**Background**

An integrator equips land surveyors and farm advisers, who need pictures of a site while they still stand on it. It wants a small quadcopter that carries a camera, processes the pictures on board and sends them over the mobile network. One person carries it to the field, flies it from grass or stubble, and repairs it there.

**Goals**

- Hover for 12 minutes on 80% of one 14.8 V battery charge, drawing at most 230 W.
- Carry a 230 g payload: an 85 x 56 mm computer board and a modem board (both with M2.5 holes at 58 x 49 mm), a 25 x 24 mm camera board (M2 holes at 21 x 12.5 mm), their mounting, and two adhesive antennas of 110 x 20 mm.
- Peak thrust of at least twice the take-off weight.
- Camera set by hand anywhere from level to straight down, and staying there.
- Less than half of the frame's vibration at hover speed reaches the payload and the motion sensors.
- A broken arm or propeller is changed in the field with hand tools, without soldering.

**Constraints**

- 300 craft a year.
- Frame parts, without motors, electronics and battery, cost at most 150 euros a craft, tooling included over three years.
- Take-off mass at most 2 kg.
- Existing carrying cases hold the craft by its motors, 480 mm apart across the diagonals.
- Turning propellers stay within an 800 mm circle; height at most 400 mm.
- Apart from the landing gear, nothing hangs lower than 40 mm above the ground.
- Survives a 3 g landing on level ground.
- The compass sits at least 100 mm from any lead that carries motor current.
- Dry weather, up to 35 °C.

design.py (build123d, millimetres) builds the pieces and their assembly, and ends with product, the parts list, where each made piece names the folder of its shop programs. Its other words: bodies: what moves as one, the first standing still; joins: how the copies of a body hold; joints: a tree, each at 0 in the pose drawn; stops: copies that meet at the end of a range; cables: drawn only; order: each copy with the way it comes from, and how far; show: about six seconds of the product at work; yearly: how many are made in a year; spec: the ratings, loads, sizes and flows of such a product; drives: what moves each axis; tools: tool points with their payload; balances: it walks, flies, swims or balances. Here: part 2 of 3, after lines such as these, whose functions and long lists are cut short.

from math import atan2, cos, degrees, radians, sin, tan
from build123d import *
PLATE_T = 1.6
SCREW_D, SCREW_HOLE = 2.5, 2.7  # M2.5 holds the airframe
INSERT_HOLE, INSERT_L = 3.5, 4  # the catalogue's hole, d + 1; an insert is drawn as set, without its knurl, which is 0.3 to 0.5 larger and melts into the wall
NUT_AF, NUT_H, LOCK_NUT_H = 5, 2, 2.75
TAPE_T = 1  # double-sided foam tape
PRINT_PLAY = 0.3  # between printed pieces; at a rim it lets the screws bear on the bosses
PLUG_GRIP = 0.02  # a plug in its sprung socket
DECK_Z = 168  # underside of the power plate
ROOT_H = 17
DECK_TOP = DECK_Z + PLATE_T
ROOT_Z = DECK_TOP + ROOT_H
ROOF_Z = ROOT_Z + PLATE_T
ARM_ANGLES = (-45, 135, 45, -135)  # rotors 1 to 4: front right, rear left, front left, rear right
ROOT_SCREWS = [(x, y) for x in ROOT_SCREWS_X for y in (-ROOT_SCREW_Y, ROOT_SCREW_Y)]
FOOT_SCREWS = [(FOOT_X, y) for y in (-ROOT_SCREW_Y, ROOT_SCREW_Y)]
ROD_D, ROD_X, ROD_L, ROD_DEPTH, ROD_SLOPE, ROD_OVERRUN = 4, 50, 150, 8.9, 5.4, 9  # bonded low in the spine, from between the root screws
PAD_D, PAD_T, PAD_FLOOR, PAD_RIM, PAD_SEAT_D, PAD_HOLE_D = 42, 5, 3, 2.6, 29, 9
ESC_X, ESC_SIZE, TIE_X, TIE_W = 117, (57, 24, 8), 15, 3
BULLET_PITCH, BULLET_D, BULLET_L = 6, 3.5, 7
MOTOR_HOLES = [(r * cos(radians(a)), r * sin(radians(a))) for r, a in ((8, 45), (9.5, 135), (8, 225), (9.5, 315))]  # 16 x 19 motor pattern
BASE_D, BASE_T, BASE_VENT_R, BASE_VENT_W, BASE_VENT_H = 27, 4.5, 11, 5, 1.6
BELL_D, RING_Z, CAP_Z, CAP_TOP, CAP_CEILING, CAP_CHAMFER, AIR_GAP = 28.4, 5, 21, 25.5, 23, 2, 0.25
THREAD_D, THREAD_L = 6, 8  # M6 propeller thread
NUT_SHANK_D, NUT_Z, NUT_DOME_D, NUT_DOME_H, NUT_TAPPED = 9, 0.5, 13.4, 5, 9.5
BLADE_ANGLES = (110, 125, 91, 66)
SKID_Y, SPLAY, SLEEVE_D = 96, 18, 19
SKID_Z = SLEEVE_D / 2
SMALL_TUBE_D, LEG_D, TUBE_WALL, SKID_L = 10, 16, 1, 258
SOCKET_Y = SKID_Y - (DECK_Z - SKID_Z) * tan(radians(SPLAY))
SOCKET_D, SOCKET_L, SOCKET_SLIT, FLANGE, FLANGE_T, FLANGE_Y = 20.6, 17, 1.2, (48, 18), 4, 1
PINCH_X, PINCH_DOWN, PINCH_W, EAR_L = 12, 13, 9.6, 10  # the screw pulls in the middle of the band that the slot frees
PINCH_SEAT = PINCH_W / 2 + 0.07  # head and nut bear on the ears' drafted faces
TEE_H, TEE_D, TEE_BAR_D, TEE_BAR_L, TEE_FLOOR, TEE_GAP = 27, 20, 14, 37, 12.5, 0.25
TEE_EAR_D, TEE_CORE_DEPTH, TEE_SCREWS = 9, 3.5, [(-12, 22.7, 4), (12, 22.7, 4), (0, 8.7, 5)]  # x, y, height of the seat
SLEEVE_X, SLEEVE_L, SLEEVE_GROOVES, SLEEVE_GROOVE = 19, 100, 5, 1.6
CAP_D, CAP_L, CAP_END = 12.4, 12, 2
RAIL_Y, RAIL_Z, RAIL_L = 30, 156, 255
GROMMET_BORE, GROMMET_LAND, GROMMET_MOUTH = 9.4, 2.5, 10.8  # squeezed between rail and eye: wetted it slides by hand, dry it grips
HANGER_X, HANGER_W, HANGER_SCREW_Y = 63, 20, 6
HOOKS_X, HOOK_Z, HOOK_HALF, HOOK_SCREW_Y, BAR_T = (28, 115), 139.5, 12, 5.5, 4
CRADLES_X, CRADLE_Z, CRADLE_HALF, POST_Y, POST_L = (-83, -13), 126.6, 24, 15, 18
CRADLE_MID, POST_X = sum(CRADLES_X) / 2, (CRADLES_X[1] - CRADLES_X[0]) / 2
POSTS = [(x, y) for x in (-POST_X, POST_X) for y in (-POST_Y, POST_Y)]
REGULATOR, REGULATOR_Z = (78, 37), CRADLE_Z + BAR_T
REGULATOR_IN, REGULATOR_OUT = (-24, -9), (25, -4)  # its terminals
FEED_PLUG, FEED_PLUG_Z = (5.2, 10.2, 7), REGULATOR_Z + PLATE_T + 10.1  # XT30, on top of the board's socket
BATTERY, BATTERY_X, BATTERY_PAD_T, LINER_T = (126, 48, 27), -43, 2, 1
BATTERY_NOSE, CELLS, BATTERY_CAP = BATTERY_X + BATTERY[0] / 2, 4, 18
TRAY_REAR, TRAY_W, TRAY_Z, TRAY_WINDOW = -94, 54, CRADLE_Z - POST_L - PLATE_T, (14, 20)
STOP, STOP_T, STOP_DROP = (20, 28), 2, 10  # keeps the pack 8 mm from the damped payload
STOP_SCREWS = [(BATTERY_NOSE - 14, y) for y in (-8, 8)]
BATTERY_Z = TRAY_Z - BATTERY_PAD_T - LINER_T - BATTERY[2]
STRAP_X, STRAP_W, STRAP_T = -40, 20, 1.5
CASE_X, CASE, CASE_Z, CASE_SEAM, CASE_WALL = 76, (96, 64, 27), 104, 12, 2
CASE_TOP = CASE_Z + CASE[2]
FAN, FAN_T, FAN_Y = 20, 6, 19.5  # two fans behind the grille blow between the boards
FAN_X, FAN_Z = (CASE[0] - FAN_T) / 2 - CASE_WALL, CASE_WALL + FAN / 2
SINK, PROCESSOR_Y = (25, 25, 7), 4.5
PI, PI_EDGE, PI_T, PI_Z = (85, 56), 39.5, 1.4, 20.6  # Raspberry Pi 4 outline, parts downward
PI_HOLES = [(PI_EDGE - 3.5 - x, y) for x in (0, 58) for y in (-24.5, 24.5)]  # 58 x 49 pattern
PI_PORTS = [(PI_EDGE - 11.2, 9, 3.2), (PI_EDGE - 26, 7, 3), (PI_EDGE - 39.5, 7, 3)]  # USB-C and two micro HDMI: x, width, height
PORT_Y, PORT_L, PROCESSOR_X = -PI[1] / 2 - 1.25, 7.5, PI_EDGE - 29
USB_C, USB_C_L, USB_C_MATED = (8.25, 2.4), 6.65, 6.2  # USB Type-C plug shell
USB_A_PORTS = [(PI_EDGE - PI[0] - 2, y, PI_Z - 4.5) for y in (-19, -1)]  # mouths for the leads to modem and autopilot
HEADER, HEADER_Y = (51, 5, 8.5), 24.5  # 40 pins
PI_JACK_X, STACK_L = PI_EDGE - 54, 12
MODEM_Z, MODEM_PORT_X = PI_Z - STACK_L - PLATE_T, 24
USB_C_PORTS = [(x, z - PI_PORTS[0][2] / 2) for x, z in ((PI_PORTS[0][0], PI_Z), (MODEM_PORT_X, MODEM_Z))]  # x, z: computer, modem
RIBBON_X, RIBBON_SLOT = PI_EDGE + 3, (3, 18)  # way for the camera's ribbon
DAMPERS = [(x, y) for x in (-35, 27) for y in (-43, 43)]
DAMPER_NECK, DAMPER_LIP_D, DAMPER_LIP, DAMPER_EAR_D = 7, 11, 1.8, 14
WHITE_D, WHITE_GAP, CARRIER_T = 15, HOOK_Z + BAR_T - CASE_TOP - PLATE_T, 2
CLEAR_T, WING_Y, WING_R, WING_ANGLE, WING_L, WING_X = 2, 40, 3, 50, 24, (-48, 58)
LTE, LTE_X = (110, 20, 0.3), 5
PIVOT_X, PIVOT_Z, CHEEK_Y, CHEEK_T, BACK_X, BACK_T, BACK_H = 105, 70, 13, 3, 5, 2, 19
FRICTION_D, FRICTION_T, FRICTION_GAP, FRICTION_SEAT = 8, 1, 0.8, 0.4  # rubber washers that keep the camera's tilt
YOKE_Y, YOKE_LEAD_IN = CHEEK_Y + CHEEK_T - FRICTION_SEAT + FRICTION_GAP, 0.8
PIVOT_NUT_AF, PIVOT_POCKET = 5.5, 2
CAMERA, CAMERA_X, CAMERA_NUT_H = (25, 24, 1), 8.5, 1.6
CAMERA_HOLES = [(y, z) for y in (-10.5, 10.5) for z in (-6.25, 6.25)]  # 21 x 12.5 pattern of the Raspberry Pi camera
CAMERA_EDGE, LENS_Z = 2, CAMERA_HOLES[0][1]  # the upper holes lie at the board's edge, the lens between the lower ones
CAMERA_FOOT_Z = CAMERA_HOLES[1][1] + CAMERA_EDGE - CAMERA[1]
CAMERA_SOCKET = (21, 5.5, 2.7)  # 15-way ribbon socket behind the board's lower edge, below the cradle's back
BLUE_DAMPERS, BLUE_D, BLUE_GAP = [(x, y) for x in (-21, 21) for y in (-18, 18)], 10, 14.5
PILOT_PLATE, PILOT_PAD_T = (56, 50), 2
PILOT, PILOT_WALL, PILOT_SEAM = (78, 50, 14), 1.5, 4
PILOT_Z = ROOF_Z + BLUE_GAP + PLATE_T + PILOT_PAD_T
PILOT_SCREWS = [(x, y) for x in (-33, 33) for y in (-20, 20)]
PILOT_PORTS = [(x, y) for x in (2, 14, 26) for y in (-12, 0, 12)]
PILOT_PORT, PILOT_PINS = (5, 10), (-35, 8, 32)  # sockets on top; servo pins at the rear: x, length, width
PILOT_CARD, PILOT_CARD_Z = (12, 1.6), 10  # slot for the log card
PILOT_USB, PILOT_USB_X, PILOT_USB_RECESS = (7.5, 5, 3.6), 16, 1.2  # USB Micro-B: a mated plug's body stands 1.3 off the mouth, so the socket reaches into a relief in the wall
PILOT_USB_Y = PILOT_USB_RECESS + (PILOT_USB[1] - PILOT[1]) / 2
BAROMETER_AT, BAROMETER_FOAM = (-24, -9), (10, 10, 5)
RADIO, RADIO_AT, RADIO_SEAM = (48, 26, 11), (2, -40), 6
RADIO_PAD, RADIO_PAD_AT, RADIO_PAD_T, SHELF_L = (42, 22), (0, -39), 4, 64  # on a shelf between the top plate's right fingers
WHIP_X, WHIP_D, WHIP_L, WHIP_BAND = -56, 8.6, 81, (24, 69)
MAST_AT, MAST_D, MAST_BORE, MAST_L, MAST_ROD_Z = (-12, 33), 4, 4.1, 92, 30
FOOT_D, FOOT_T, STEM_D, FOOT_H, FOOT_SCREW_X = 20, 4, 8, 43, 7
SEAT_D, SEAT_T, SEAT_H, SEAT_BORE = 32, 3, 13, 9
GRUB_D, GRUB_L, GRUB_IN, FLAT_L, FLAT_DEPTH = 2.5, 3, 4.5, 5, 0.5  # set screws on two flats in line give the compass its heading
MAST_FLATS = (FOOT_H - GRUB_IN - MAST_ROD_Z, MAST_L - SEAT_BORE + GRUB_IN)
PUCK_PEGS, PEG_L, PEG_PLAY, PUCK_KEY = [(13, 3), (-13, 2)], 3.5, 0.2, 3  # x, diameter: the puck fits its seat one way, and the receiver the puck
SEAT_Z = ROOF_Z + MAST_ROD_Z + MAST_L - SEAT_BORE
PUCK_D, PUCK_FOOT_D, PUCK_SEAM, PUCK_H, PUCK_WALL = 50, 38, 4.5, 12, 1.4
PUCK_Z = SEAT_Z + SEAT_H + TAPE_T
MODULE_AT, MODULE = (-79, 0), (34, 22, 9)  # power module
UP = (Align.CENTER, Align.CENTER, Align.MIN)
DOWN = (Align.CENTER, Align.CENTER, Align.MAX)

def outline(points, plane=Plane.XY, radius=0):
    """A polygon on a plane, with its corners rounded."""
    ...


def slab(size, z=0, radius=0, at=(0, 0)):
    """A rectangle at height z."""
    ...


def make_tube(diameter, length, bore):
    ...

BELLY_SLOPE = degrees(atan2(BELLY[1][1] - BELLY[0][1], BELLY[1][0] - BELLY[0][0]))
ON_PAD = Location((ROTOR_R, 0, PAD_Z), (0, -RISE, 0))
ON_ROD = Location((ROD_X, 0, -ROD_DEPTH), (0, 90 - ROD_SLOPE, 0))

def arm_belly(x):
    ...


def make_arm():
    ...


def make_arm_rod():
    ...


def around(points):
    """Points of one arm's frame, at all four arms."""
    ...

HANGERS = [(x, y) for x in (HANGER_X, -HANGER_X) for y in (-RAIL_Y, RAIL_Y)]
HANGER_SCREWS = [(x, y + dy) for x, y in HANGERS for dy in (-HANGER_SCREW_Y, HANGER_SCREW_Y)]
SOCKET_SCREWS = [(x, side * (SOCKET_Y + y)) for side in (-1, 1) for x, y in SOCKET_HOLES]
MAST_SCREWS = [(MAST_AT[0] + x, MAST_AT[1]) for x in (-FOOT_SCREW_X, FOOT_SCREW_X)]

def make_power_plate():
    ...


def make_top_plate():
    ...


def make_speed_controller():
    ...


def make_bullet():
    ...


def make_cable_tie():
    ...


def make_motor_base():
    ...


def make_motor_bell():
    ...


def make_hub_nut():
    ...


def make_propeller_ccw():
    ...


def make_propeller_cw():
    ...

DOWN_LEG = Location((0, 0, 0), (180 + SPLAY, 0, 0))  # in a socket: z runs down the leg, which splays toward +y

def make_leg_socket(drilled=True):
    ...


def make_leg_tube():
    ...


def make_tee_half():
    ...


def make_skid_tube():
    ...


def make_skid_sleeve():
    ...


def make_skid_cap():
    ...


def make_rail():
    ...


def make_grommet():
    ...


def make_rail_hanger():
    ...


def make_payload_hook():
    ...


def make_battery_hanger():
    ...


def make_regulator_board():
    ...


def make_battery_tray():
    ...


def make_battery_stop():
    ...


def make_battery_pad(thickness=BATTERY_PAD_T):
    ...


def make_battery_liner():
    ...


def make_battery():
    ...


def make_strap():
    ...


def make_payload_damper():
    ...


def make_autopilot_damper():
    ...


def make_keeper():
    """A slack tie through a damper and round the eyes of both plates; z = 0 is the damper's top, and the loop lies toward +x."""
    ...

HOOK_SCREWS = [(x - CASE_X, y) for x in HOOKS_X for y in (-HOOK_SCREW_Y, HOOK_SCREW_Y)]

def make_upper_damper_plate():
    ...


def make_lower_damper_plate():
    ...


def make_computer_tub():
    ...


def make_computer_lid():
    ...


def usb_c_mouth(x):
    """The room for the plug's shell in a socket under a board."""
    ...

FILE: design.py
def make_computer():
    rear = PI_EDGE - PI[0]
    with BuildPart() as pi:  # z = 0 is the side with the parts
        extrude(slab(PI, 0, 3, (PI_EDGE - PI[0] / 2, 0)), PI_T)
        with Locations(*PI_HOLES):
            Hole(SCREW_HOLE / 2)
        for y, width, depth, high in ((-19, 13, 17, 16), (-1, 13, 17, 16), (17.5, 16, 21, 13.5)):  # USB twice, network
            with Locations((rear - 2 + depth / 2, y)):
                Box(depth, width, high, align=DOWN)
        for x, wide, high in PI_PORTS:
            with Locations((x, PORT_Y + PORT_L / 2)):
                Box(wide, PORT_L, high, align=DOWN)
        with Locations((PI_JACK_X, -PI[1] / 2 + 5)):
            Box(7, 13, 6, align=DOWN)
        with Locations((PI_EDGE - 32.5, HEADER_Y)):
            Box(*HEADER, align=DOWN)
        with Locations((PROCESSOR_X, PROCESSOR_Y)):
            Box(15, 15, 2, align=DOWN)  # processor
        with Locations((PI_EDGE - 3, 0, PI_T)):
            Box(12, 12, 1.4, align=UP)  # card
        add(usb_c_mouth(PI_PORTS[0][0]), mode=Mode.SUBTRACT)
        with Locations((rear, -19, -4.5), (rear, -1, -4.5)):
            Box(20, 12, 4.5, mode=Mode.SUBTRACT)
    return pi.part


def make_heat_sink():
    with BuildPart() as sink:  # its fins lie along the fans' draught
        Box(*SINK, align=DOWN)
        with Locations((0, 0, -1.5)), GridLocations(0, 3, 1, 8):
            Box(SINK[0], 2, SINK[2], align=DOWN, mode=Mode.SUBTRACT)
    return sink.part


def make_fan():
    with BuildPart() as fan:  # it blows toward +z
        extrude(slab((FAN, FAN), -FAN_T / 2, 1.5), FAN_T)
        Hole(FAN / 2 - 0.7)
        Cylinder(FAN / 4, FAN_T)
        with Locations((0, 0, FAN_T / 2)), PolarLocations(0, 2, 45, 180):
            Box(FAN, 1, 0.8, align=DOWN)
    return fan.part


def make_modem():
    with BuildPart() as modem:  # 65 x 56 add-on board
        extrude(slab((65, PI[1]), 0, 3, (PI_EDGE - 32.5, 0)), PLATE_T)
        with Locations(*PI_HOLES):
            Hole(SCREW_HOLE / 2)
        with Locations((PI_EDGE - 33, 0)):
            Box(51, 30, 4, align=DOWN)
        with Locations((MODEM_PORT_X, PORT_Y + PORT_L / 2)):
            Box(PI_PORTS[0][1], PORT_L, PI_PORTS[0][2], align=DOWN)
        add(usb_c_mouth(MODEM_PORT_X), mode=Mode.SUBTRACT)
    return modem.part


ANGLE_LEAD = (-22, -7.5)  # where its lead leaves an angle plug


def make_angle_plug():
    face = USB_C_MATED - USB_C_L
    with BuildPart() as plug:  # USB Type-C, lead toward -x; y = 0 is the socket's mouth
        with BuildSketch(Plane.XZ.offset(-face)):
            SlotOverall(USB_C[0] + PLUG_GRIP, USB_C[1] + PLUG_GRIP)
        extrude(amount=-USB_C_L)
        with BuildSketch(Plane.XZ.offset(-face)):
            RectangleRounded(12, 6, 1.5)
        extrude(amount=6)
        extrude(slab((18, 8), -3, 2, (-3, ANGLE_LEAD[1])), 6)
        with Locations(Location((-12, ANGLE_LEAD[1], 0), (0, -90, 0))):
            Cylinder(2, -12 - ANGLE_LEAD[0], align=UP)
            with Locations(*[(0, 0, z) for z in (1.5, 3.5, 5.5, 7.5)]):
                Cylinder(2.7, 1.2)  # ribs of the strain relief
    return plug.part


def make_usb_plug(side=-1):
    with BuildPart() as plug:  # USB-A with its lead toward that side in y; x = 0 is the socket's mouth
        extrude(slab((11, 18), -4, 2, (-6.2, 1.5 * side)), 8)
        with Locations((4.5, 0)):
            Box(11, 12 + PLUG_GRIP, 4.5 + PLUG_GRIP)
    return plug.part


def make_serial_plug():
    return make_usb_plug(side=1)


def wing_place(along):
    """On the upper face of the left wing, that far from its bend."""
    r = WING_R + CLEAR_T
    return Location((0, WING_Y, -WING_R), (-WING_ANGLE, 0, 0)) * Pos(0, along, r)


def antenna_plate_openings():
    with BuildSketch() as openings:
        with Locations((WING_X[1], 0)):
            RectangleRounded(2 * (WING_X[1] - CASE[0] / 2 - 1), 2 * WING_Y - 8, 3)
        with Locations((RIBBON_X, 0)):
            SlotOverall(RIBBON_SLOT[1], RIBBON_SLOT[0], rotation=90)
        with Locations(*PI_HOLES):
            Circle(SCREW_HOLE / 2 + 0.05)
    return openings.sketch


def make_antenna_plate():
    with BuildPart() as plate:
        with BuildSketch(Plane.YZ.offset(WING_X[0])):
            with BuildLine():
                Line((0, CLEAR_T / 2), (WING_Y, CLEAR_T / 2))
                bend = JernArc((WING_Y, CLEAR_T / 2), (1, 0), WING_R + CLEAR_T / 2, -WING_ANGLE)
                PolarLine(bend @ 1, WING_L, -WING_ANGLE)
            trace(line_width=CLEAR_T)
            mirror(about=Plane.YZ)
        extrude(amount=WING_X[1] - WING_X[0])
        extrude(antenna_plate_openings(), CLEAR_T, mode=Mode.SUBTRACT)
    return plate.part


YOKE_H, YOKE_SCREW_X = CASE_Z - CLEAR_T - PIVOT_Z, CASE_X + PI_HOLES[0][0] - PIVOT_X


def make_camera_yoke():
    with BuildPart() as yoke:  # the origin is on the pivot
        with BuildSketch(Plane.XZ.offset(YOKE_Y)) as cheek:
            add(outline([(-7, -BACK_X), (BACK_X, -BACK_X), (BACK_X, YOKE_H), (-7, YOKE_H)]))
            fillet(cheek.vertices().group_by(Axis.Y)[0].sort_by(Axis.X)[-1], BACK_X + 1)  # the cradle's back rolls round this corner and stops on both edges
            Circle(1.6, mode=Mode.SUBTRACT)
        extrude(amount=CHEEK_T)
        chamfer(yoke.faces().sort_by(Axis.Y)[-1].edges().sort_by(Axis.X)[-1], YOKE_LEAD_IN)  # lead-in for the friction washers
        mirror(about=Plane.XZ)
        extrude(slab((18, 58), YOKE_H, 2, (2, 0)), -CHEEK_T)
        with Locations(*[(YOKE_SCREW_X, y, YOKE_H) for _, y in PI_HOLES[:2]]):
            Hole(SCREW_HOLE / 2 + 0.05, CLEAR_T)
            with Locations((0, 0, -CLEAR_T)):
                Cylinder(2.6, CHEEK_T, align=DOWN, mode=Mode.SUBTRACT)  # spot faces
    return yoke.part


def make_camera_cradle():
    with BuildPart() as cradle:
        with Locations((BACK_X + BACK_T / 2, 0)):
            Box(BACK_T, 2 * (YOKE_Y + CHEEK_T), BACK_H)
        with BuildSketch(Plane.XZ.offset(CHEEK_Y)):
            Circle(BACK_X)
            with Locations((BACK_X / 2 + 0.5, 0)):
                Rectangle(BACK_X + 1, 2 * BACK_X)
            Circle(1.6, mode=Mode.SUBTRACT)
        extrude(amount=CHEEK_T)
        with Locations(Plane.XZ.offset(CHEEK_Y + CHEEK_T)):
            Cylinder(FRICTION_D / 2 + 0.1, FRICTION_SEAT, align=DOWN, mode=Mode.SUBTRACT)  # seat of the friction washer
        with BuildSketch(Plane.XZ.offset(CHEEK_Y)):  # pocket of the pivot nut
            Circle(4.1)
            RegularPolygon(PIVOT_NUT_AF / 2 + 0.1, 6, major_radius=False, mode=Mode.SUBTRACT)
        extrude(amount=-PIVOT_POCKET)
        mirror(about=Plane.XZ)
        with Locations(Plane.YZ.offset(BACK_X)), Locations(*CAMERA_HOLES):
            Cylinder(3, CAMERA_X - BACK_X, align=UP)
            Cylinder(1.1, CAMERA_X - BACK_X, align=UP, mode=Mode.SUBTRACT)
        with BuildSketch(Plane.YZ.offset(BACK_X)):
            with Locations(*CAMERA_HOLES):
                RegularPolygon(2.05, 6, major_radius=False)
        extrude(amount=CAMERA_NUT_H, mode=Mode.SUBTRACT)
    return cradle.part


def make_camera():
    with BuildPart() as camera:  # it looks along +z; the origin lies amid its holes
        extrude(slab(CAMERA, radius=2, at=(0, CAMERA_FOOT_Z + CAMERA[1] / 2)), CAMERA[2])
        with Locations(*CAMERA_HOLES):
            Hole(1.1)
        with Locations((0, CAMERA_FOOT_Z + CAMERA_SOCKET[1] / 2)):
            Box(*CAMERA_SOCKET, align=DOWN)
    return camera.part


def make_lens():
    with BuildPart() as lens:
        Box(8.5, 8.5, 3.5, align=UP)
        Cylinder(3.5, 5, align=UP)
        with Locations((0, 6.5)):
            Box(7, 5, 1.6, align=UP)  # the sensor's plug
        with Locations((0, 0, 5)):
            Hole(1.2, 0.6)
    return lens.part


# ================================================================ Autopilot, radios and mast
def make_pad(size, thickness):
    with BuildPart() as pad:
        extrude(slab(size, radius=2), thickness)
    return pad.part


PILOT_PAD, PUCK_PAD = (28, 44), (22, 22)


def make_autopilot_pad():
    return make_pad(PILOT_PAD, PILOT_PAD_T)


def make_radio_pad():
    return make_pad(RADIO_PAD, RADIO_PAD_T)


def make_barometer_foam():
    return make_pad(BAROMETER_FOAM, BAROMETER_FOAM[2])  # open-cell; the cover presses it on the sensor against draughts


def make_puck_pad():
    return make_pad(PUCK_PAD, TAPE_T)


def make_autopilot_plate():
    with BuildPart() as plate:
        extrude(slab(PILOT_PLATE, radius=6), PLATE_T)
        with Locations(*BLUE_DAMPERS):
            Hole(DAMPER_NECK / 2)
    return plate.part


def make_autopilot_base():
    with BuildPart() as base:
        extrude(slab(PILOT, radius=4), PILOT_SEAM)
        chamfer(base.faces().sort_by(Axis.Z)[0].edges(), 0.8)
        extrude(slab((PILOT[0] - 2 * PILOT_WALL, PILOT[1] - 2 * PILOT_WALL), PILOT_WALL, 2.5), PILOT_SEAM, mode=Mode.SUBTRACT)
        with Locations(*PILOT_SCREWS):
            Cylinder(3.2, PILOT_SEAM - 0.5, align=UP)
            Hole(1.2)
            Cylinder(2.3, 2, align=UP, mode=Mode.SUBTRACT)
    return base.part


PILOT_BOARD_Z = PILOT_SEAM - 0.5


def make_autopilot_cover():
    length, width, height = PILOT
    with BuildPart() as cover:
        extrude(slab(PILOT, PILOT_SEAM + PRINT_PLAY, 4), height - PILOT_SEAM - PRINT_PLAY)
        chamfer(cover.faces().sort_by(Axis.Z)[-1].edges(), 0.8)
        extrude(slab((length - 2 * PILOT_WALL, width - 2 * PILOT_WALL), 0, 2.5), height - PILOT_WALL, mode=Mode.SUBTRACT)
        with Locations(*[(x, y, PILOT_BOARD_Z + PLATE_T) for x, y in PILOT_SCREWS]):
            Cylinder(2.6, height - PILOT_BOARD_Z - PLATE_T - 1, align=UP)
            Cylinder(0.85, height - PILOT_BOARD_Z - PLATE_T - PILOT_WALL, align=UP, mode=Mode.SUBTRACT)
        with Locations(*[(x, y, height) for x, y in PILOT_PORTS]):
            Box(PILOT_PORT[0] + 0.6, PILOT_PORT[1] + 0.6, 2 * PILOT_WALL, mode=Mode.SUBTRACT)
        with Locations((-length / 2, 0, PILOT_SEAM)):
            Box(2 * PILOT_PINS[1] + 1, PILOT_PINS[2] + 1, height, align=UP, mode=Mode.SUBTRACT)
        with BuildSketch(Plane.XZ.offset(width / 2)):  # micro USB socket and reset button
            with Locations((PILOT_USB_X, 7.5)):
                SlotOverall(9, 4)
            with Locations((-3, 7.5)):
                Circle(1.2)
        extrude(amount=-PILOT_WALL, mode=Mode.SUBTRACT)
        with Locations((PILOT_USB_X, PILOT_USB_Y, PILOT_BOARD_Z)):
            Box(PILOT_USB[0] + 2 * PRINT_PLAY, PILOT_USB[1] + 2 * PRINT_PLAY, PLATE_T + PILOT_USB[2] + PRINT_PLAY, align=UP, mode=Mode.SUBTRACT)
        with Locations((-29, -width / 2, 8.4)):
            Box(11, 1, 1.2, mode=Mode.SUBTRACT)  # recess in the flank
        with Locations((length / 2, 0, PILOT_CARD_Z)):
            Box(2 * PILOT_WALL, *PILOT_CARD, mode=Mode.SUBTRACT)
    return cover.part


def make_autopilot_board():
    with BuildPart() as board:  # its sockets stand through the cover
        extrude(slab((PILOT[0] - 2 * PILOT_WALL - 0.6, PILOT[1] - 2 * PILOT_WALL - 0.6), radius=2.5), PLATE_T)
        with Locations(*PILOT_SCREWS):
            Hole(1.2)
        with Locations(*PILOT_PORTS):
            Box(*PILOT_PORT, PILOT[2] - PILOT_BOARD_Z + 3, align=UP)
        with Locations((PILOT_PINS[0], 0, PLATE_T + 0.3)):
            Box(PILOT_PINS[1], PILOT_PINS[2], 8, align=UP)
        for x, y, size, high in ((-12, 0, 14, 3.2), (-24, 9, 5, 3), (*BAROMETER_AT, 6, 5), (PILOT_PINS[0] + 2, 0, 4, 3)):  # processor, gyroscope, barometer, pin feet
            with Locations((x, y)):
                Box(size, size, high, align=UP)
        with Locations((PILOT_USB_X, PILOT_USB_Y, PLATE_T)):
            Box(*PILOT_USB, align=UP)
        with Locations((PILOT[0] / 2 - 6, 0)):
            Box(8, PILOT_CARD[0] + 1, PILOT_CARD_Z - PILOT_BOARD_Z + 1, align=UP)  # holder of the log card
    return board.part


def make_radio():
    with BuildPart() as radio:
        extrude(slab(RADIO, radius=3), RADIO[2])
        chamfer(radio.edges().filter_by(Plane.XY), 1)
        with BuildSketch(Plane.XY.offset(RADIO_SEAM)):  # seam of its case
            RectangleRounded(RADIO[0] + 2, RADIO[1] + 2, 3)
            RectangleRounded(RADIO[0] - 0.6, RADIO[1] - 0.6, 2.7, mode=Mode.SUBTRACT)
        extrude(amount=0.4, mode=Mode.SUBTRACT)
        with Locations((RADIO[0] / 2, 0, RADIO_SEAM - 1)):
            Box(4, 11, 4.5)  # plug of its loom
        with Locations(Location((-RADIO[0] / 2, 0, RADIO[2] / 2), (0, -90, 0))):
            Cylinder(6.35 / 2, 7, align=UP)  # SMA socket, 1/4-36
    return radio.part


def make_whip():
    reach = RADIO_AT[0] - RADIO[0] / 2 - WHIP_X
    with BuildPart() as whip:  # the origin is at its knuckle
        with Locations((0, 0, -WHIP_D / 2)):
            Cone(WHIP_D / 2 + 0.2, WHIP_D / 2 - 0.5, WHIP_L + WHIP_D / 2, align=UP)
        fillet(whip.edges().sort_by(Axis.Z)[-1], 3)
        with Locations((0, 0, WHIP_BAND[0])):
            Cone(WHIP_D / 2 + 0.3, WHIP_D / 2, WHIP_BAND[1] - WHIP_BAND[0], align=UP)  # shrunk-on sleeve
        with Locations(Rot(0, 90, 0)):
            Cylinder(WHIP_D / 2 - 0.3, reach - 12, align=UP)
            with Locations((0, 0, reach - 1)):
                Cylinder(WHIP_D / 2 + 0.2, 11, align=DOWN)
                Cylinder(6.35 / 2, 6, align=DOWN, mode=Mode.SUBTRACT)
        with Locations((9, 0)):
            Cylinder(1.8, WHIP_D, rotation=(90, 0, 0))
    return whip.part


def make_mast_foot():
    bore = MAST_BORE / 2
    profile = [(0, 0), (FOOT_D / 2, 0), (FOOT_D / 2, FOOT_T), (STEM_D / 2, FOOT_T), (STEM_D / 2, FOOT_H - 0.5), (STEM_D / 2 - 0.5, FOOT_H), (bore, FOOT_H), (bore, MAST_ROD_Z), (0, MAST_ROD_Z - 1.2)]
    with BuildPart() as foot:
        revolve(outline(profile, Plane.XZ), Axis.Z)
        with Locations((FOOT_SCREW_X, 0), (-FOOT_SCREW_X, 0)):
            Hole(SCREW_D / 2)
        with Locations(Location((0, 0, FOOT_H - GRUB_IN), (-90, 0, 0))):
            Cylinder(GRUB_D / 2, STEM_D, align=UP, mode=Mode.SUBTRACT)
    return foot.part


def make_mast_rod():
    with BuildPart() as rod:
        Cylinder(MAST_D / 2, MAST_L, align=UP)
        with Locations(*[(0, MAST_D / 2, z) for z in MAST_FLATS]):
            Box(MAST_D, 2 * FLAT_DEPTH, FLAT_L, mode=Mode.SUBTRACT)
    return rod.part


def make_mast_seat():
    bore, neck = MAST_BORE / 2, SEAT_H - SEAT_T
    profile = [(bore, 0), (STEM_D / 2 - 0.5, 0), (STEM_D / 2, 0.5), (STEM_D / 2, neck - 1.5), (STEM_D / 2 + 1.5, neck), (SEAT_D / 2, neck), (SEAT_D / 2, SEAT_H), (0, SEAT_H), (0, SEAT_BORE + 1.2), (bore, SEAT_BORE)]
    with BuildPart() as seat:
        revolve(outline(profile, Plane.XZ), Axis.Z)
        with Locations(Location((0, 0, GRUB_IN), (-90, 0, 0))):
            Cylinder(GRUB_D / 2, STEM_D, align=UP, mode=Mode.SUBTRACT)
        for x, d in PUCK_PEGS:
            with Locations((x, 0)):
                Hole((d + PEG_PLAY) / 2)
    return seat.part


PUCK_LEAD_D, GNSS_Z, SHEATH_Z, SHEATH_L = 3.6, 3, 238, 50


def make_mast_sleeve():
    with BuildPart() as sleeve:  # round the rod and the receiver's lead
        with BuildSketch():
            with Locations((-MAST_D / 2, 0)):
                SlotCenterToCenter(MAST_D, MAST_D + 2)
                SlotCenterToCenter(MAST_D, MAST_D, mode=Mode.SUBTRACT)
        extrude(amount=SHEATH_L)
    return sleeve.part


def make_puck_base():
    r, spigot = PUCK_D / 2, PUCK_D / 2 - PUCK_WALL - PRINT_PLAY
    profile = [(0, 0), (PUCK_FOOT_D / 2, 0), (r - 1.5, 1.8), (r, PUCK_SEAM), (spigot, PUCK_SEAM), (spigot, PUCK_SEAM + 1), (spigot - 1.2, PUCK_SEAM + 1),
               (spigot - 1.2, GNSS_Z), (PUCK_FOOT_D / 2, GNSS_Z), (PUCK_FOOT_D / 2 - 1, PUCK_WALL), (0, PUCK_WALL)]
    with BuildPart() as base:
        revolve(outline(profile, Plane.XZ), Axis.Z)
        with Locations(Location((-r + 4, 0, PUCK_SEAM + 0.5), (0, -90, 0))):
            Cylinder(PUCK_LEAD_D / 2, 6, align=UP, mode=Mode.SUBTRACT)
        for x, d in PUCK_PEGS:
            with Locations((x, 0)):
                Cylinder(d / 2, PEG_L, align=DOWN)
        chamfer(base.edges().group_by(Axis.Z)[0], 0.3)
        with Locations((spigot - 2, 0, GNSS_Z)):
            Box(3, PUCK_KEY, 2, align=UP)
    return base.part


def make_puck_dome():
    r, shoulder = PUCK_D / 2, PUCK_SEAM + 3
    with BuildPart() as dome:
        with BuildSketch(Plane.XZ):
            with BuildLine():
                Polyline((r - PUCK_WALL, shoulder - 1), (r - PUCK_WALL, PUCK_SEAM), (r, PUCK_SEAM), (r, shoulder - 1), (r - 1, shoulder + 0.3))
                TangentArc((0, PUCK_H), (r - 1, shoulder + 0.3), tangent=(1, 0))
                Line((0, PUCK_H), (0, PUCK_H - PUCK_WALL))
                TangentArc((0, PUCK_H - PUCK_WALL), (r - PUCK_WALL, shoulder - 1), tangent=(1, 0))
            make_face()
        revolve(axis=Axis.Z)
        with Locations(Location((-r + 4, 0, PUCK_SEAM + 0.5), (0, -90, 0))):
            Cylinder(PUCK_LEAD_D / 2, 6, align=UP, mode=Mode.SUBTRACT)
    return dome.part


def make_satellite_receiver():
    with BuildPart() as receiver:  # board and ceramic patch
        Cylinder(PUCK_D / 2 - 4.2, 1, align=UP)
        Box(18, 18, 5, align=UP)
        Box(16, 12, 1.2, align=DOWN)
        with Locations((-17, 0)):
            Box(4, 9, 3.4, align=UP)
        with Locations((PUCK_D / 2 - 4.2, 0)):
            Box(3, PUCK_KEY + PEG_PLAY, 3, mode=Mode.SUBTRACT)
    return receiver.part


def make_block(size, radius=1.5):
    with BuildPart() as block:
        extrude(slab(size, radius=radius), size[2])
    return block.part


def make_power_module():
    with BuildPart() as module:
        extrude(slab(MODULE, radius=2), MODULE[2])
        with Locations((-MODULE[0] / 2 - 7, 0, 0.5)):
            Box(14, 16, 8.2, align=UP)  # XT60 socket
            with Locations((-3, 0, 1)):
                Box(8, 13.6, 6.2, align=UP, mode=Mode.SUBTRACT)
    return module.part


def make_battery_plug():
    with BuildPart() as plug:  # XT60
        with Locations((-4.5, 0)):
            Box(9, 16, 8.2)
        with Locations((3.75, 0)):
            Box(7.5, 13.6 + PLUG_GRIP, 6.2 + PLUG_GRIP)
    return plug.part


def make_button():
    with BuildPart() as button:
        Cylinder(4.5, 7, align=UP)
        Cylinder(2.8, 9.5, align=UP)
    return button.part


# ================================================================ Standard parts
def make_screw(d, length):
    head_d, key = {2: (3.8, 1.5), 2.5: (4.5, 2), 3: (5.5, 2.5)}[d]
    with BuildPart() as screw:  # ISO 4762
        Cylinder(head_d / 2, d, align=UP)
        chamfer(screw.edges().sort_by(Axis.Z)[-1], d / 10)
        Cylinder(d / 2, length, align=DOWN)
        with BuildSketch(Plane.XY.offset(d)):
            RegularPolygon(key / 2, 6, major_radius=False)
        extrude(amount=-0.55 * d, mode=Mode.SUBTRACT)
    return screw.part


def make_button_screw():
    with BuildPart() as screw:  # ISO 7380 M2.5 x 6
        revolve(outline([(0, -6), (1.25, -6), (1.25, 0), (2.35, 0), (2.35, 0.25), (1.9, 0.9), (1, 1.4), (0, 1.4)], Plane.XZ), Axis.Z)
        with BuildSketch(Plane.XY.offset(1.4)):
            RegularPolygon(0.75, 6, major_radius=False)
        extrude(amount=-0.9, mode=Mode.SUBTRACT)
    return screw.part


def make_tapping_screw():
    with BuildPart() as screw:
        revolve(outline([(0, -9.5), (0.2, -9.5), (1.1, -7.7), (1.1, 0), (2.1, 0), (2.1, 1.1), (1.4, 1.8), (0, 1.8)], Plane.XZ), Axis.Z)
    return screw.part


def make_hexagon(d, across, height):
    with BuildPart() as nut:  # nut or standoff
        with BuildSketch():
            RegularPolygon(across / 2, 6, major_radius=False)
            Circle(d / 2, mode=Mode.SUBTRACT)
        extrude(amount=height)
    return nut.part


def make_short(d, length, bore):
    with BuildPart() as piece:  # insert or set screw: z = 0 is its top
        Cylinder(d / 2, length, align=DOWN)
        if bore:
            Hole(bore / 2)
    return piece.part


# ================================================================ Places
FLIP, ALONG_X = Rot(180, 0, 0), Rot(0, 90, 0)
ARMS = [Pos(0, 0, ROOT_Z) * Rot(0, 0, angle) for angle in ARM_ANGLES]
MOTORS = [arm * ON_PAD for arm in ARMS]
ROTORS = [motor * Rot(0, 0, angle) for motor, angle in zip(MOTORS, BLADE_ANGLES)]
ESCS = [arm * Location((ESC_X, 0, arm_belly(ESC_X)), (0, -BELLY_SLOPE, 0)) for arm in ARMS]
SIDES = [Rot(0, 0, 180), Rot(0, 0, 0)]  # right, left
SOCKETS = [side * Pos(0, SOCKET_Y, DECK_Z) for side in SIDES]
PINCHES = [socket * DOWN_LEG * Pos(-PINCH_X, 0, PINCH_DOWN) * Rot(90, 0, 0) for socket in SOCKETS]
TEES = [side * Pos(0, SKID_Y, SKID_Z) * Rot(90 + SPLAY, 0, 0) for side in SIDES]  # z points inboard
SKID_ENDS = [tee * Rot(0, turn, 0) for tee in TEES for turn in (90, -90)]
EYES = [Pos(x, y, RAIL_Z) * ALONG_X for x in (HANGER_X, -HANGER_X, *HOOKS_X, *CRADLES_X) for y in (-RAIL_Y, RAIL_Y)]
PAYLOAD = Pos(CASE_X, 0, CASE_Z)
WINGS = [PAYLOAD * Pos(LTE_X, 0, -CLEAR_T) * side * wing_place(WING_L - LTE[1] / 2 - 0.5) for side in SIDES]
PIVOT = Pos(PIVOT_X, 0, PIVOT_Z)
PIVOTS = [PIVOT * Rot(turn, 0, 0) for turn in (90, -90)]  # z points outward
CAMERA_PLACE = PIVOT * Plane.YZ.offset(CAMERA_X).location
RADIO_Z = ROOF_Z + RADIO_PAD_T
RECEIVER_AT, RECEIVER, BUZZER_AT, BUTTON_AT = (-66, -9), (26, 18, 6), (-72, 10), (-58, 11)
MODULE_PLUG = (MODULE_AT[0] - MODULE[0] / 2 - 14, 0, DECK_TOP + 4.6)
BALANCE_AT = Location((-128, -17, 99), (0, 25, 0))

if __name__ == "__main__":
    arm, rod, esc, bullet, tie = make_arm(), make_arm_rod(), make_speed_controller(), make_bullet(), make_cable_tie()
    base, bell, keeper, fan = make_motor_base(), make_motor_bell(), make_keeper(), make_fan()
    ccw, cw, hub_nut = make_propeller_ccw(), make_propeller_cw(), make_hub_nut()
    socket, leg, tee, skid, sleeve, skid_cap = make_leg_socket(), make_leg_tube(), make_tee_half(), make_skid_tube(), make_skid_sleeve(), make_skid_cap()

    rail, grommet, hanger, hook, battery_hanger = make_rail(), make_grommet(), make_rail_hanger(), make_payload_hook(), make_battery_hanger()
    white, blue, flat_antenna, angle_plug = make_payload_damper(), make_autopilot_damper(), make_block(LTE, 1), make_angle_plug()
    m2x5, m3x6, m3x12, tapping, button_screw = make_screw(2, 5), make_screw(3, 6), make_screw(3, 12), make_tapping_screw(), make_button_screw()
    m25 = {length: make_screw(SCREW_D, length) for length in (5, 6, 10, 12, 16)}
    insert, grub, friction_washer = make_short(INSERT_HOLE, INSERT_L, SCREW_D), make_short(GRUB_D, GRUB_L, 0), make_tube(FRICTION_D, FRICTION_T, 3.1)
    nut, lock_nut = make_hexagon(SCREW_D, NUT_AF, NUT_H), make_hexagon(SCREW_D, NUT_AF, LOCK_NUT_H)
    m2_nut, pivot_nut = make_hexagon(2, 4, CAMERA_NUT_H), make_hexagon(3, PIVOT_NUT_AF, 4)
    post, stack_post = make_hexagon(SCREW_D, 4.5, POST_L), make_hexagon(SCREW_D, 4.5, STACK_L)
    assembly = Compound(children=[
        Pos(0, 0, DECK_Z) * make_power_plate(),  # Power plate-1
        Pos(0, 0, ROOT_Z) * make_top_plate(),  # Top plate-1
        *[place * arm for place in ARMS],  # Arm
        *[place * ON_ROD * rod for place in ARMS],  # Arm rod
        *[place * Pos(x, y) * insert for place in ARMS for x, y in ROOT_SCREWS],  # Root insert
        *[place * Pos(x, y, -ROOT_H) * FLIP * insert for place in ARMS for x, y in FOOT_SCREWS],  # Foot insert
        *[Pos(x, y, ROOF_Z) * m25[6] for x, y in around(ROOT_SCREWS)],  # Root screw
        *[Pos(x, y, DECK_Z) * FLIP * m25[5] for x, y in around(FOOT_SCREWS)],  # Foot screw
        *[place * esc for place in ESCS],  # Speed controller
        *[place * Pos(ESC_SIZE[0], k * BULLET_PITCH, -ESC_SIZE[2] / 2) * ALONG_X * bullet for place in ESCS for k in (-1, 0, 1)],  # Bullet plug
        *[place * Pos(TIE_X, 0) * tie for place in ESCS],  # Cable tie
        *[place * base for place in MOTORS],  # Motor base
        *[place * Pos(x, y, -PAD_FLOOR) * FLIP * m3x6 for place in MOTORS for x, y in MOTOR_HOLES],  # Motor screw
        *[place * bell for place in ROTORS[:2]],  # Motor bell right-hand
        *[place * bell for place in ROTORS[2:]],  # Motor bell left-hand
        *[place * Pos(0, 0, CAP_TOP) * ccw for place in ROTORS[:2]],  # Propeller CCW
        *[place * Pos(0, 0, CAP_TOP) * cw for place in ROTORS[2:]],  # Propeller CW
        *[place * Pos(0, 0, CAP_TOP) * hub_nut for place in ROTORS[:2]],  # Hub nut right-hand
        *[place * Pos(0, 0, CAP_TOP) * hub_nut for place in ROTORS[2:]],  # Hub nut left-hand
        *[place * socket for place in SOCKETS],  # Leg socket
        *[Pos(x, y, DECK_Z - FLANGE_T) * FLIP * m25[10] for x, y in SOCKET_SCREWS],  # Socket screw
        *[Pos(x, y, DECK_TOP) * lock_nut for x, y in SOCKET_SCREWS],  # Socket nut
        *[place * Pos(0, 0, PINCH_SEAT) * m25[12] for place in PINCHES],  # Pinch screw
        *[place * FLIP * Pos(0, 0, PINCH_SEAT) * Rot(0, 0, 30) * nut for place in PINCHES],  # Pinch nut
        *[place * Pos(0, TEE_FLOOR) * Rot(-90, 0, 0) * leg for place in TEES],  # Leg tube
        *[place * Rot(0, turn, 0) * tee for place in TEES for turn in (0, 180)],  # Tee half
        *[place * Pos(x, y, seat) * m25[10] for place in TEES for x, y, seat in TEE_SCREWS[:2]],  # Tee screw
        *[place * Pos(*TEE_SCREWS[2]) * m25[12] for place in TEES],  # Tee bolt
        *[place * Pos(x, y, -seat) * FLIP * Rot(0, 0, 30) * nut for place in TEES for x, y, seat in TEE_SCREWS],  # Tee nut
        *[place * Pos(0, 0, -SKID_L / 2) * skid for place in SKID_ENDS[::2]],  # Skid tube
        *[place * Pos(0, 0, SLEEVE_X) * sleeve for place in SKID_ENDS],  # Skid sleeve
        *[place * Pos(0, 0, SKID_L / 2 + CAP_END - CAP_L) * skid_cap for place in SKID_ENDS],  # Skid cap
        *[Pos(-RAIL_L / 2, y, RAIL_Z) * ALONG_X * rail for y in (-RAIL_Y, RAIL_Y)],  # Rail
        *[place * grommet for place in EYES],  # Grommet
        *[Pos(x, y, RAIL_Z) * hanger for x, y in HANGERS],  # Rail hanger
        *[Pos(x, y, DECK_Z) * insert for x, y in HANGER_SCREWS],  # Hanger insert
        *[Pos(x, y, DECK_TOP) * m25[6] for x, y in HANGER_SCREWS],  # Hanger screw
        *[Pos(x, 0, RAIL_Z) * battery_hanger for x in CRADLES_X],  # Battery hanger
        Pos(CRADLE_MID, 0, REGULATOR_Z) * make_regulator_board(),  # Regulator board-1
        Pos(CRADLE_MID + REGULATOR_IN[0], REGULATOR_IN[1], FEED_PLUG_Z) * make_block(FEED_PLUG),  # Feed plug-1
        *[Pos(CRADLE_MID + x, y, REGULATOR_Z + PLATE_T) * m25[10] for x, y in POSTS],  # Regulator screw
        *[Pos(CRADLE_MID + x, y, CRADLE_Z - POST_L) * post for x, y in POSTS],  # Tray standoff
        Pos(CRADLE_MID, 0, TRAY_Z) * make_battery_tray(),  # Battery tray-1
        *[Pos(CRADLE_MID + x, y, TRAY_Z) * FLIP * button_screw for x, y in POSTS],  # Tray screw
        Pos(BATTERY_NOSE, 0, TRAY_Z + PLATE_T) * make_battery_stop(),  # Battery stop-1
        *[Pos(x, y, TRAY_Z) * FLIP * button_screw for x, y in STOP_SCREWS],  # Stop screw
        *[Pos(x, y, TRAY_Z + PLATE_T + STOP_T) * nut for x, y in STOP_SCREWS],  # Stop nut
        Pos(CRADLE_MID, 0, TRAY_Z - BATTERY_PAD_T) * make_battery_pad(),  # Battery pad-1
        Pos(CRADLE_MID, 0, BATTERY_Z + BATTERY[2]) * make_battery_liner(),  # Battery liner-1
        Pos(BATTERY_X, 0, BATTERY_Z) * make_battery(),  # Battery-1
        Pos(STRAP_X, 0, BATTERY_Z) * make_strap(),  # Battery strap-1
        *[Pos(x, 0, RAIL_Z) * hook for x in HOOKS_X],  # Payload hook
        *[Pos(CASE_X + x, y, HOOK_Z + BAR_T) * insert for x, y in HOOK_SCREWS],  # Hook insert
        *[Pos(CASE_X + x, y, HOOK_Z + BAR_T + CARRIER_T) * m25[6] for x, y in HOOK_SCREWS],  # Hook screw
        Pos(CASE_X, 0, HOOK_Z + BAR_T) * make_upper_damper_plate(),  # Upper damper plate-1
        *[Pos(CASE_X + x, y, CASE_TOP) * white for x, y in DAMPERS],  # Payload damper
        *[Pos(CASE_X + x, y, HOOK_Z + BAR_T + CARRIER_T + DAMPER_LIP) * Rot(0, 0, 0 if x > 0 else 180) * keeper for x, y in DAMPERS],  # Keeper tie
        Pos(CASE_X, 0, CASE_TOP) * make_lower_damper_plate(),  # Lower damper plate-1
        PAYLOAD * make_computer_lid(),  # Computer lid-1
        PAYLOAD * make_computer_tub(),  # Computer tub-1
        PAYLOAD * Pos(0, 0, PI_Z) * make_computer(),  # Computer-1
        PAYLOAD * Pos(PROCESSOR_X, PROCESSOR_Y, PI_Z - 2) * make_heat_sink(),  # Heat sink-1
        *[PAYLOAD * Pos(FAN_X, y, FAN_Z) * Rot(0, -90, 0) * fan for y in (-FAN_Y, FAN_Y)],  # Fan
        PAYLOAD * Pos(0, 0, MODEM_Z) * make_modem(),  # Modem-1
        *[PAYLOAD * Pos(x, y, PI_Z - STACK_L) * stack_post for x, y in PI_HOLES],  # Stack standoff
        *[PAYLOAD * Pos(x, y, CASE[2] + PLATE_T) * m25[12] for x, y in PI_HOLES],  # Lid screw
        *[PAYLOAD * Pos(x, y, -CLEAR_T * layers) * FLIP * m25[16] for (x, y), layers in zip(PI_HOLES, (2, 2, 1, 1))],  # Tub screw
        *[PAYLOAD * Pos(x, PORT_Y, z) * angle_plug for x, z in USB_C_PORTS],  # Angle plug
        PAYLOAD * Pos(*USB_A_PORTS[0]) * make_usb_plug(),  # USB plug-1
        PAYLOAD * Pos(*USB_A_PORTS[1]) * make_serial_plug(),  # Serial plug-1
        PAYLOAD * Pos(0, 0, -CLEAR_T) * make_antenna_plate(),  # Antenna plate-1
        *[place * flat_antenna for place in WINGS],  # Flat antenna
        PIVOT * make_camera_yoke(),  # Camera yoke-1
        PIVOT * make_camera_cradle(),  # Camera cradle-1
        *[place * Pos(0, 0, YOKE_Y + CHEEK_T) * m3x12 for place in PIVOTS],  # Pivot screw
        *[place * Pos(0, 0, YOKE_Y - FRICTION_GAP) * friction_washer for place in PIVOTS],  # Friction washer
        *[place * Pos(0, 0, CHEEK_Y) * FLIP * pivot_nut for place in PIVOTS],  # Pivot nut
        CAMERA_PLACE * make_camera(),  # Camera-1
        CAMERA_PLACE * Pos(0, LENS_Z, CAMERA[2]) * make_lens(),  # Camera lens-1
        *[CAMERA_PLACE * Pos(y, z, CAMERA[2]) * m2x5 for y, z in CAMERA_HOLES],  # Camera screw
        *[CAMERA_PLACE * Pos(y, z, BACK_X - CAMERA_X) * m2_nut for y, z in CAMERA_HOLES],  # Camera nut
        *[Pos(x, y, ROOT_Z) * blue for x, y in BLUE_DAMPERS],  # Autopilot damper
        Pos(0, 0, ROOF_Z + BLUE_GAP) * make_autopilot_plate(),  # Autopilot plate-1
        Pos(0, 0, PILOT_Z - PILOT_PAD_T) * make_autopilot_pad(),  # Autopilot pad-1
        Pos(0, 0, PILOT_Z) * make_autopilot_base(),  # Autopilot base-1
        Pos(0, 0, PILOT_Z + PILOT_BOARD_Z) * make_autopilot_board(),  # Autopilot board-1
        Pos(0, 0, PILOT_Z) * make_autopilot_cover(),  # Autopilot cover-1
        Pos(*BAROMETER_AT, PILOT_Z + PILOT[2] - PILOT_WALL - BAROMETER_FOAM[2]) * make_barometer_foam(),  # Barometer foam-1
        *[Pos(x, y, PILOT_Z + 2) * FLIP * tapping for x, y in PILOT_SCREWS],  # Autopilot screw
        Pos(*RADIO_PAD_AT, ROOF_Z) * make_radio_pad(),  # Radio pad-1
        Pos(*RADIO_AT, RADIO_Z) * make_radio(),  # Telemetry radio-1
        Pos(WHIP_X, RADIO_AT[1], RADIO_Z + RADIO[2] / 2) * make_whip(),  # Whip antenna-1
        Pos(*RECEIVER_AT, ROOF_Z) * make_block(RECEIVER),  # Control receiver-1
        Pos(*BUZZER_AT, ROOF_Z) * make_tube(12, 6, 0),  # Buzzer-1
        Pos(*BUTTON_AT, ROOF_Z) * make_button(),  # Safety button-1
        Pos(*MAST_AT, ROOF_Z) * make_mast_foot(),  # Mast foot-1
        *[Pos(x, y, ROOT_Z) * FLIP * m25[5] for x, y in MAST_SCREWS],  # Mast screw
        Pos(*MAST_AT, ROOF_Z + MAST_ROD_Z) * make_mast_rod(),  # Mast rod-1
        Pos(*MAST_AT, SHEATH_Z) * make_mast_sleeve(),  # Mast sleeve-1
        Pos(*MAST_AT, SEAT_Z) * make_mast_seat(),  # Mast seat-1
        *[Pos(MAST_AT[0], MAST_AT[1] + MAST_D / 2 - FLAT_DEPTH + GRUB_L, ROOF_Z + MAST_ROD_Z + z) * Rot(-90, 0, 0) * grub for z in MAST_FLATS],  # Set screw
        Pos(*MAST_AT, PUCK_Z - TAPE_T) * make_puck_pad(),  # Puck pad-1
        Pos(*MAST_AT, PUCK_Z) * make_puck_base(),  # Puck base-1
        Pos(*MAST_AT, PUCK_Z + GNSS_Z) * make_satellite_receiver(),  # Satellite receiver-1
        Pos(*MAST_AT, PUCK_Z) * make_puck_dome(),  # Puck dome-1
        Pos(*MODULE_AT, DECK_TOP) * make_power_module(),  # Power module-1
        Pos(*MODULE_PLUG) * make_battery_plug(),  # Battery plug-1
        BALANCE_AT * make_block((7, 15, 4), 0.5),  # Balance plug-1
    ])


# ================================================================ The product
def point(place, x=0, y=0, z=0):
    return [round(v, 3) for v in (place * Pos(x, y, z)).position]


def way(place, x, y, z):
    return [round(v, 5) for v in (place * Pos(x, y, z)).position - place.position]


def copies(piece, first, count=1):
    return [f"{piece}-{first + i}" for i in range(count)]


def put(names, side=None, travel=30, **more):
    step = {"put": [names] if isinstance(names, str) else names, **more}
    return {**step, "from": list(side), "travel": travel} if side else step


def made(name, material, finish, **more):
    return {name: {"folder": name.lower().replace(" ", "_").replace("-", "_"), "material": material, "finish": finish, **more}}


def bought(name, what, finish=None, material=None, grams=None, **more):
    words = {"bought": what, "finish": finish, "material": material, "grams": grams, **more}
    return {name: {k: v for k, v in words.items() if v is not None}}


def thread(male, d, pitch, start, end, **more):
    return [{"male": male, "d": d, "pitch": pitch, "from": [0, 0, start], "to": [0, 0, end], **more}]


def lead(d, finish, *corners, end_on="frame", end_bends=0):
    """A cable along straight runs, each corner rounded as widely as its runs allow; its last bends move with its end."""
    spots = [Vector(*c) for c in corners]
    runs = [b - a for a, b in zip(spots, spots[1:])]
    turns = [0, *[tan(radians(a.get_angle(b)) / 2) for a, b in zip(runs, runs[1:])], 0]
    radii = [run.length / max(turns[i] + turns[i + 1], 0.01) for i, run in enumerate(runs)]
    through = [(spots[0], runs[0])]
    for i in range(1, len(runs)):
        back = min(radii[i - 1], radii[i], 12 * d) * turns[i]
        through += [(spots[i] - runs[i - 1].normalized() * back, runs[i - 1]), (spots[i] + runs[i].normalized() * back, runs[i])]
    through.append((spots[-1], runs[-1]))
    through = [a for a, b in zip(through, through[1:]) if (a[0] - b[0]).length > 1 or a is through[0]] + through[-1:]
    through = through[:1] + [t for t in through[1:] if (t[0] - spots[0]).length > 1]
    return {"d": d, "finish": finish, "through": [[end_on if i >= len(through) - 1 - 2 * end_bends else "frame", [round(v, 2) for v in t[0]], [round(v, 4) for v in t[1].normalized()]] for i, t in enumerate(through)]}


def port(row, column, toward_x, toward_y):
    """Where a lead leaves one of the plugs on top of the autopilot."""
    x, y = PILOT_PORTS[3 * row + column]
    return x + toward_x * PILOT_PORT[0] / 2, y + toward_y * PILOT_PORT[1] / 2, PILOT_Z + PILOT[2] + 2.5


ABOVE, BELOW, AHEAD, ASTERN, LEFT, RIGHT = (0, 0, 1), (0, 0, -1), (1, 0, 0), (-1, 0, 0), (0, 1, 0), (0, -1, 0)
HANDS = [("right-hand", "CCW", 1), ("right-hand", "CCW", 2), ("left-hand", "CW", 1), ("left-hand", "CW", 2)]
NYLON, ALLOY, BLACK, STEEL = "PA6-GF30", "aluminium 6061-T6", "black plastic", "blackened steel"
GLASS_EPOXY, CARBON = "FR4", "carbon fibre"
BLACK_WIRE, RED_WIRE, BRAID, ANODISED = "black rubber", "#c42a20 rubber", "#242426 plastic", "#1b1b1e anodised"
MOTOR_UNIT = "brushless outrunner motor 2312, 800 rpm/V, 14.8 V 15 A, balanced, with sleeved leads and a handed M6 shaft"
CCW_UNIT, CW_UNIT = (f"self-tightening propeller 10.5 x 5.5 inch, balanced, {sense}" for sense in ("anticlockwise", "clockwise"))
TOP_RPM, PEAK_TORQUE, PEAK_THRUST, MOTOR_AMPS = 7030, 0.158, 9, 13.2  # at the throttle limit; four rotors lift twice the weight
CAMERA_UNIT = "8 Mpixel camera module 25 x 24, 3.3 V 0.8 W"

pieces = {
    **made("Arm", NYLON, BLACK), **made("Top plate", GLASS_EPOXY, BLACK), **made("Power plate", GLASS_EPOXY, BLACK),
    **made("Leg socket", NYLON, BLACK), **made("Tee half", NYLON, BLACK), **made("Skid sleeve", "foam", "black foam"), **made("Rail hanger", NYLON, BLACK),
    **made("Battery hanger", "PA12", BLACK), **made("Regulator board", GLASS_EPOXY, BLACK), **made("Battery tray", GLASS_EPOXY, BLACK), **made("Battery stop", "PA12", BLACK),
    **made("Battery pad", "foam", "black foam"), **made("Battery liner", "rubber NR", "black rubber"),
    **made("Payload hook", "PA12", BLACK), **made("Upper damper plate", GLASS_EPOXY, BLACK), **made("Lower damper plate", GLASS_EPOXY, BLACK),
    **made("Computer lid", "PA12", "#35373c plastic"), **made("Computer tub", "PA12", BLACK), **made("Antenna plate", "PC", "clear"),
    **made("Camera yoke", "resin", "clear"), **made("Camera cradle", "resin", "clear"),
    **made("Autopilot plate", GLASS_EPOXY, BLACK), **made("Autopilot pad", "foam", "black foam"), **made("Autopilot base", "PA12", BLACK), **made("Autopilot cover", "PA12", BLACK),
    **made("Barometer foam", "foam", "black foam"), **made("Mast foot", ALLOY, ANODISED), **made("Mast rod", ALLOY, ANODISED), **made("Mast seat", ALLOY, ANODISED),
    **made("Puck pad", "foam", "black foam"), **made("Puck base", "PA12", BLACK), **made("Puck dome", "PA12", BLACK),
    **bought("Arm rod", f"pultruded carbon rod {ROD_D} x {ROD_L}", BLACK, CARBON, 2.9),
    **bought("Leg tube", f"roll-wrapped carbon tube 16 x 14, ground to h9, cut to length with one end at {SPLAY} degrees", BLACK, CARBON, 11.3),
    **bought("Skid tube", f"roll-wrapped carbon tube 10 x 8 x {SKID_L}, ground to h9", BLACK, CARBON, 11.3), **bought("Rail", f"roll-wrapped carbon tube 10 x 8 x {RAIL_L}, ground to h9", BLACK, CARBON, 11.2),
    **bought("Skid cap", "rubber end cap for 10 mm tube", "black rubber", "rubber EPDM", 0.8),
    **bought("Payload damper", "silicone damping ball 15 mm, 30 Shore A, for 7 mm holes", "#eeeef4 rubber", "silicone", 1.9),
    **bought("Autopilot damper", "silicone damper 10 mm, 10 Shore A, for 7 mm holes", "#3a8fc8 rubber", "silicone", 1),
    **bought("Keeper tie", "cable tie 2.5 x 100, 80 N", BLACK, "PA6", 0.2, flexible=True),
    **bought("Radio pad", f"self-adhesive interlocking mushroom fastener {RADIO_PAD[0]} x {RADIO_PAD[1]}, mated pair", BLACK, "plastic", 1.3),  # the radio lifts off to bare the root screws beneath it
    **bought("Motor base", MOTOR_UNIT, ANODISED, "aluminium", 33, threads=[{"male": False, "d": 3, "pitch": 0.5, "from": [x, y, 0], "to": [x, y, BASE_T]} for x, y in MOTOR_HOLES]),
    **bought("Motor bell right-hand", MOTOR_UNIT, ANODISED, "steel", 24, threads=thread(True, THREAD_D, 1, CAP_TOP, CAP_TOP + THREAD_L)),
    **bought("Motor bell left-hand", MOTOR_UNIT, ANODISED, "steel", 24, threads=thread(True, THREAD_D, 1, CAP_TOP, CAP_TOP + THREAD_L, left=True)),
    **bought("Propeller CCW", CCW_UNIT, "#2b2d31 plastic", NYLON, 14), **bought("Propeller CW", CW_UNIT, "#2b2d31 plastic", NYLON, 14),
    **bought("Hub nut right-hand", CCW_UNIT, "aluminium", "aluminium", 2.5, threads=thread(False, THREAD_D, 1, NUT_Z, NUT_Z + NUT_TAPPED)),
    **bought("Hub nut left-hand", CW_UNIT, ANODISED, "aluminium", 2.5, threads=thread(False, THREAD_D, 1, NUT_Z, NUT_Z + NUT_TAPPED, left=True)),
    **bought("Speed controller", "brushless speed controller 20 A, 25 A peak, 7 to 17 V, sleeved", BLACK, "plastic", 27),
    **bought("Bullet plug", "3.5 mm bullet connector 40 A, sleeved", "black rubber", "brass", 0.6), **bought("Cable tie", "cable tie 3 x 150", BLACK, "PA6", 0.3, flexible=True),
    **bought("Grommet", f"rubber grommet for a 10 mm rail, bore {GROMMET_BORE}, 50 Shore A, for a 13 mm hole in a 7 mm wall", "black rubber", "rubber", 0.7),
    **bought("Battery", "lithium polymer battery 4S 14.8 V 3700 mAh 35C", "#c3c9de plastic", "plastic", 360),
    **bought("Battery strap", "hook-and-loop strap 20 x 250", "black fabric", "fabric", 5, flexible=True),
    **bought("Battery plug", "XT60 plug 60 A", "yellow plastic", "PA6", 4), **bought("Feed plug", "XT30 plug 15 A", "yellow plastic", "PA6", 1), **bought("Balance plug", "JST-XH balance plug, 5 pins", "white plastic", "PA6", 0.5),
    **bought("Power module", "power module 60 A with XT60 socket, current sensor and 5.3 V 3 A output", BLACK, "plastic", 20),
    **bought("Computer", "single-board computer, Raspberry Pi 4, 5 V 6 W", "green plastic", "FR4", 46), **bought("Heat sink", "self-adhesive heat sink 25 x 25 x 7", "aluminium", "aluminium", 6),
    **bought("Fan", "fan 20 x 20 x 6, 5 V 0.4 W, 0.5 l/s", BLACK, "plastic", 2.5),
    **bought("Modem", "LTE modem board 65 x 56, 5 V 3 W", "#1d4f91 plastic", "FR4", 36), **bought("Flat antenna", "self-adhesive flexible LTE antenna 110 x 20", "white plastic", "PET", 1.5),
    **bought("Angle plug", "USB-C angle plug 3 A", BLACK, "plastic", 3), **bought("USB plug", "USB-A angle plug", BLACK, "plastic", 4),
    **bought("Serial plug", "USB-A angle plug of the other hand, with a moulded-in USB-to-UART bridge, 3.3 V levels", BLACK, "plastic", 4),
    **bought("Camera", CAMERA_UNIT, "#1f8f6a plastic", "FR4", 2.4), **bought("Camera lens", CAMERA_UNIT, BLACK, "plastic", 0.6),
    **bought("Autopilot board", "autopilot board, 32-bit, with gyroscopes, accelerometers and barometer, 5.3 V 1.5 W", "#d8d8d2 plastic", "FR4", 22),
    **bought("Satellite receiver", "GNSS receiver and compass module, 5 V 0.3 W", "green plastic", "FR4", 16),
    **bought("Telemetry radio", "telemetry radio 915 MHz, 5 V 0.5 W, SMA socket", "#33302b plastic", "plastic", 16, threads=[{"male": True, "d": 6.35, "pitch": 0.706, "from": [-RADIO[0] / 2, 0, RADIO[2] / 2], "to": [-RADIO[0] / 2 - 7, 0, RADIO[2] / 2]}]),
    **bought("Whip antenna", "folding whip antenna 915 MHz, SMA plug", BLACK, "plastic", 9, threads=[{"male": False, "d": 6.35, "pitch": 0.706, "from": [RADIO_AT[0] - RADIO[0] / 2 - WHIP_X - 1, 0, 0], "to": [RADIO_AT[0] - RADIO[0] / 2 - WHIP_X - 7, 0, 0]}]),
    **bought("Control receiver", "radio control receiver 2.4 GHz, 5 V 0.3 W", BLACK, "plastic", 5), **bought("Buzzer", "piezo buzzer 12 mm, 5 V", BLACK, "plastic", 1.5),
    **bought("Safety button", "safety push button with lamp, 3.3 V", "red plastic", "plastic", 1.5), **bought("Mast sleeve", "braided cable sleeve 6 mm", BRAID, "PET", 0.6, flexible=True),
    **bought("Tray standoff", "hexagon standoff M2.5 x 18, female", "nickel", "aluminium", 0.7, threads=thread(False, SCREW_D, 0.45, 0, POST_L)),
    **bought("Stack standoff", "hexagon standoff M2.5 x 12, female", "brass", "brass", 1.3, threads=thread(False, SCREW_D, 0.45, 0, STACK_L)),
    # against the rotors' shake, every machine screw without a lock nut has a nylon locking patch
    **{f"{use} insert": {"bought": "INSERT M2.5x4"} for use in ("Root", "Foot", "Hanger", "Hook")},
    **{f"{use} screw": {"bought": "ISO4762 M2.5x6", "finish": STEEL} for use in ("Root", "Hanger", "Hook")}, **bought("Tray screw", "ISO7380 M2.5x6", STEEL),
    **bought("Stop screw", "ISO7380 M2.5x6", STEEL), **bought("Stop nut", "ISO4032 M2.5"),
    **{f"{use} screw": {"bought": "ISO4762 M2.5x5", "finish": STEEL} for use in ("Foot", "Mast")}, **bought("Socket screw", "ISO4762 M2.5x10", STEEL), **bought("Socket nut", "ISO10511 M2.5"),
    **bought("Motor screw", "ISO4762 M3x6", STEEL), **bought("Pinch screw", "ISO4762 M2.5x12", STEEL), **bought("Pinch nut", "ISO4032 M2.5"),
    **bought("Tee screw", "ISO4762 M2.5x10", STEEL), **bought("Tee bolt", "ISO4762 M2.5x12", STEEL), **bought("Tee nut", "ISO4032 M2.5"),
    **bought("Regulator screw", "ISO4762 M2.5x10"), **bought("Lid screw", "ISO4762 M2.5x12", "stainless steel"), **bought("Tub screw", "ISO4762 M2.5x16"),
    **bought("Pivot screw", "ISO4762 M3x12"), **bought("Friction washer", "rubber washer 3 x 8 x 1", "black rubber", "rubber", 0.05), **bought("Pivot nut", "ISO10511 M3"),
    **bought("Camera screw", "ISO4762 M2x5"), **bought("Camera nut", "ISO4032 M2"), **bought("Autopilot screw", "TAPPING 2.2x9.5"),
    **bought("Set screw", "ISO4026 M2.5x3", "stainless steel"),  # not magnetic, for the compass
}

bodies, joins, joints, drives, cables, order = {"frame": ["Power plate-1"]}, [], [], [], [], []
controller_steps, propeller_steps = [], []
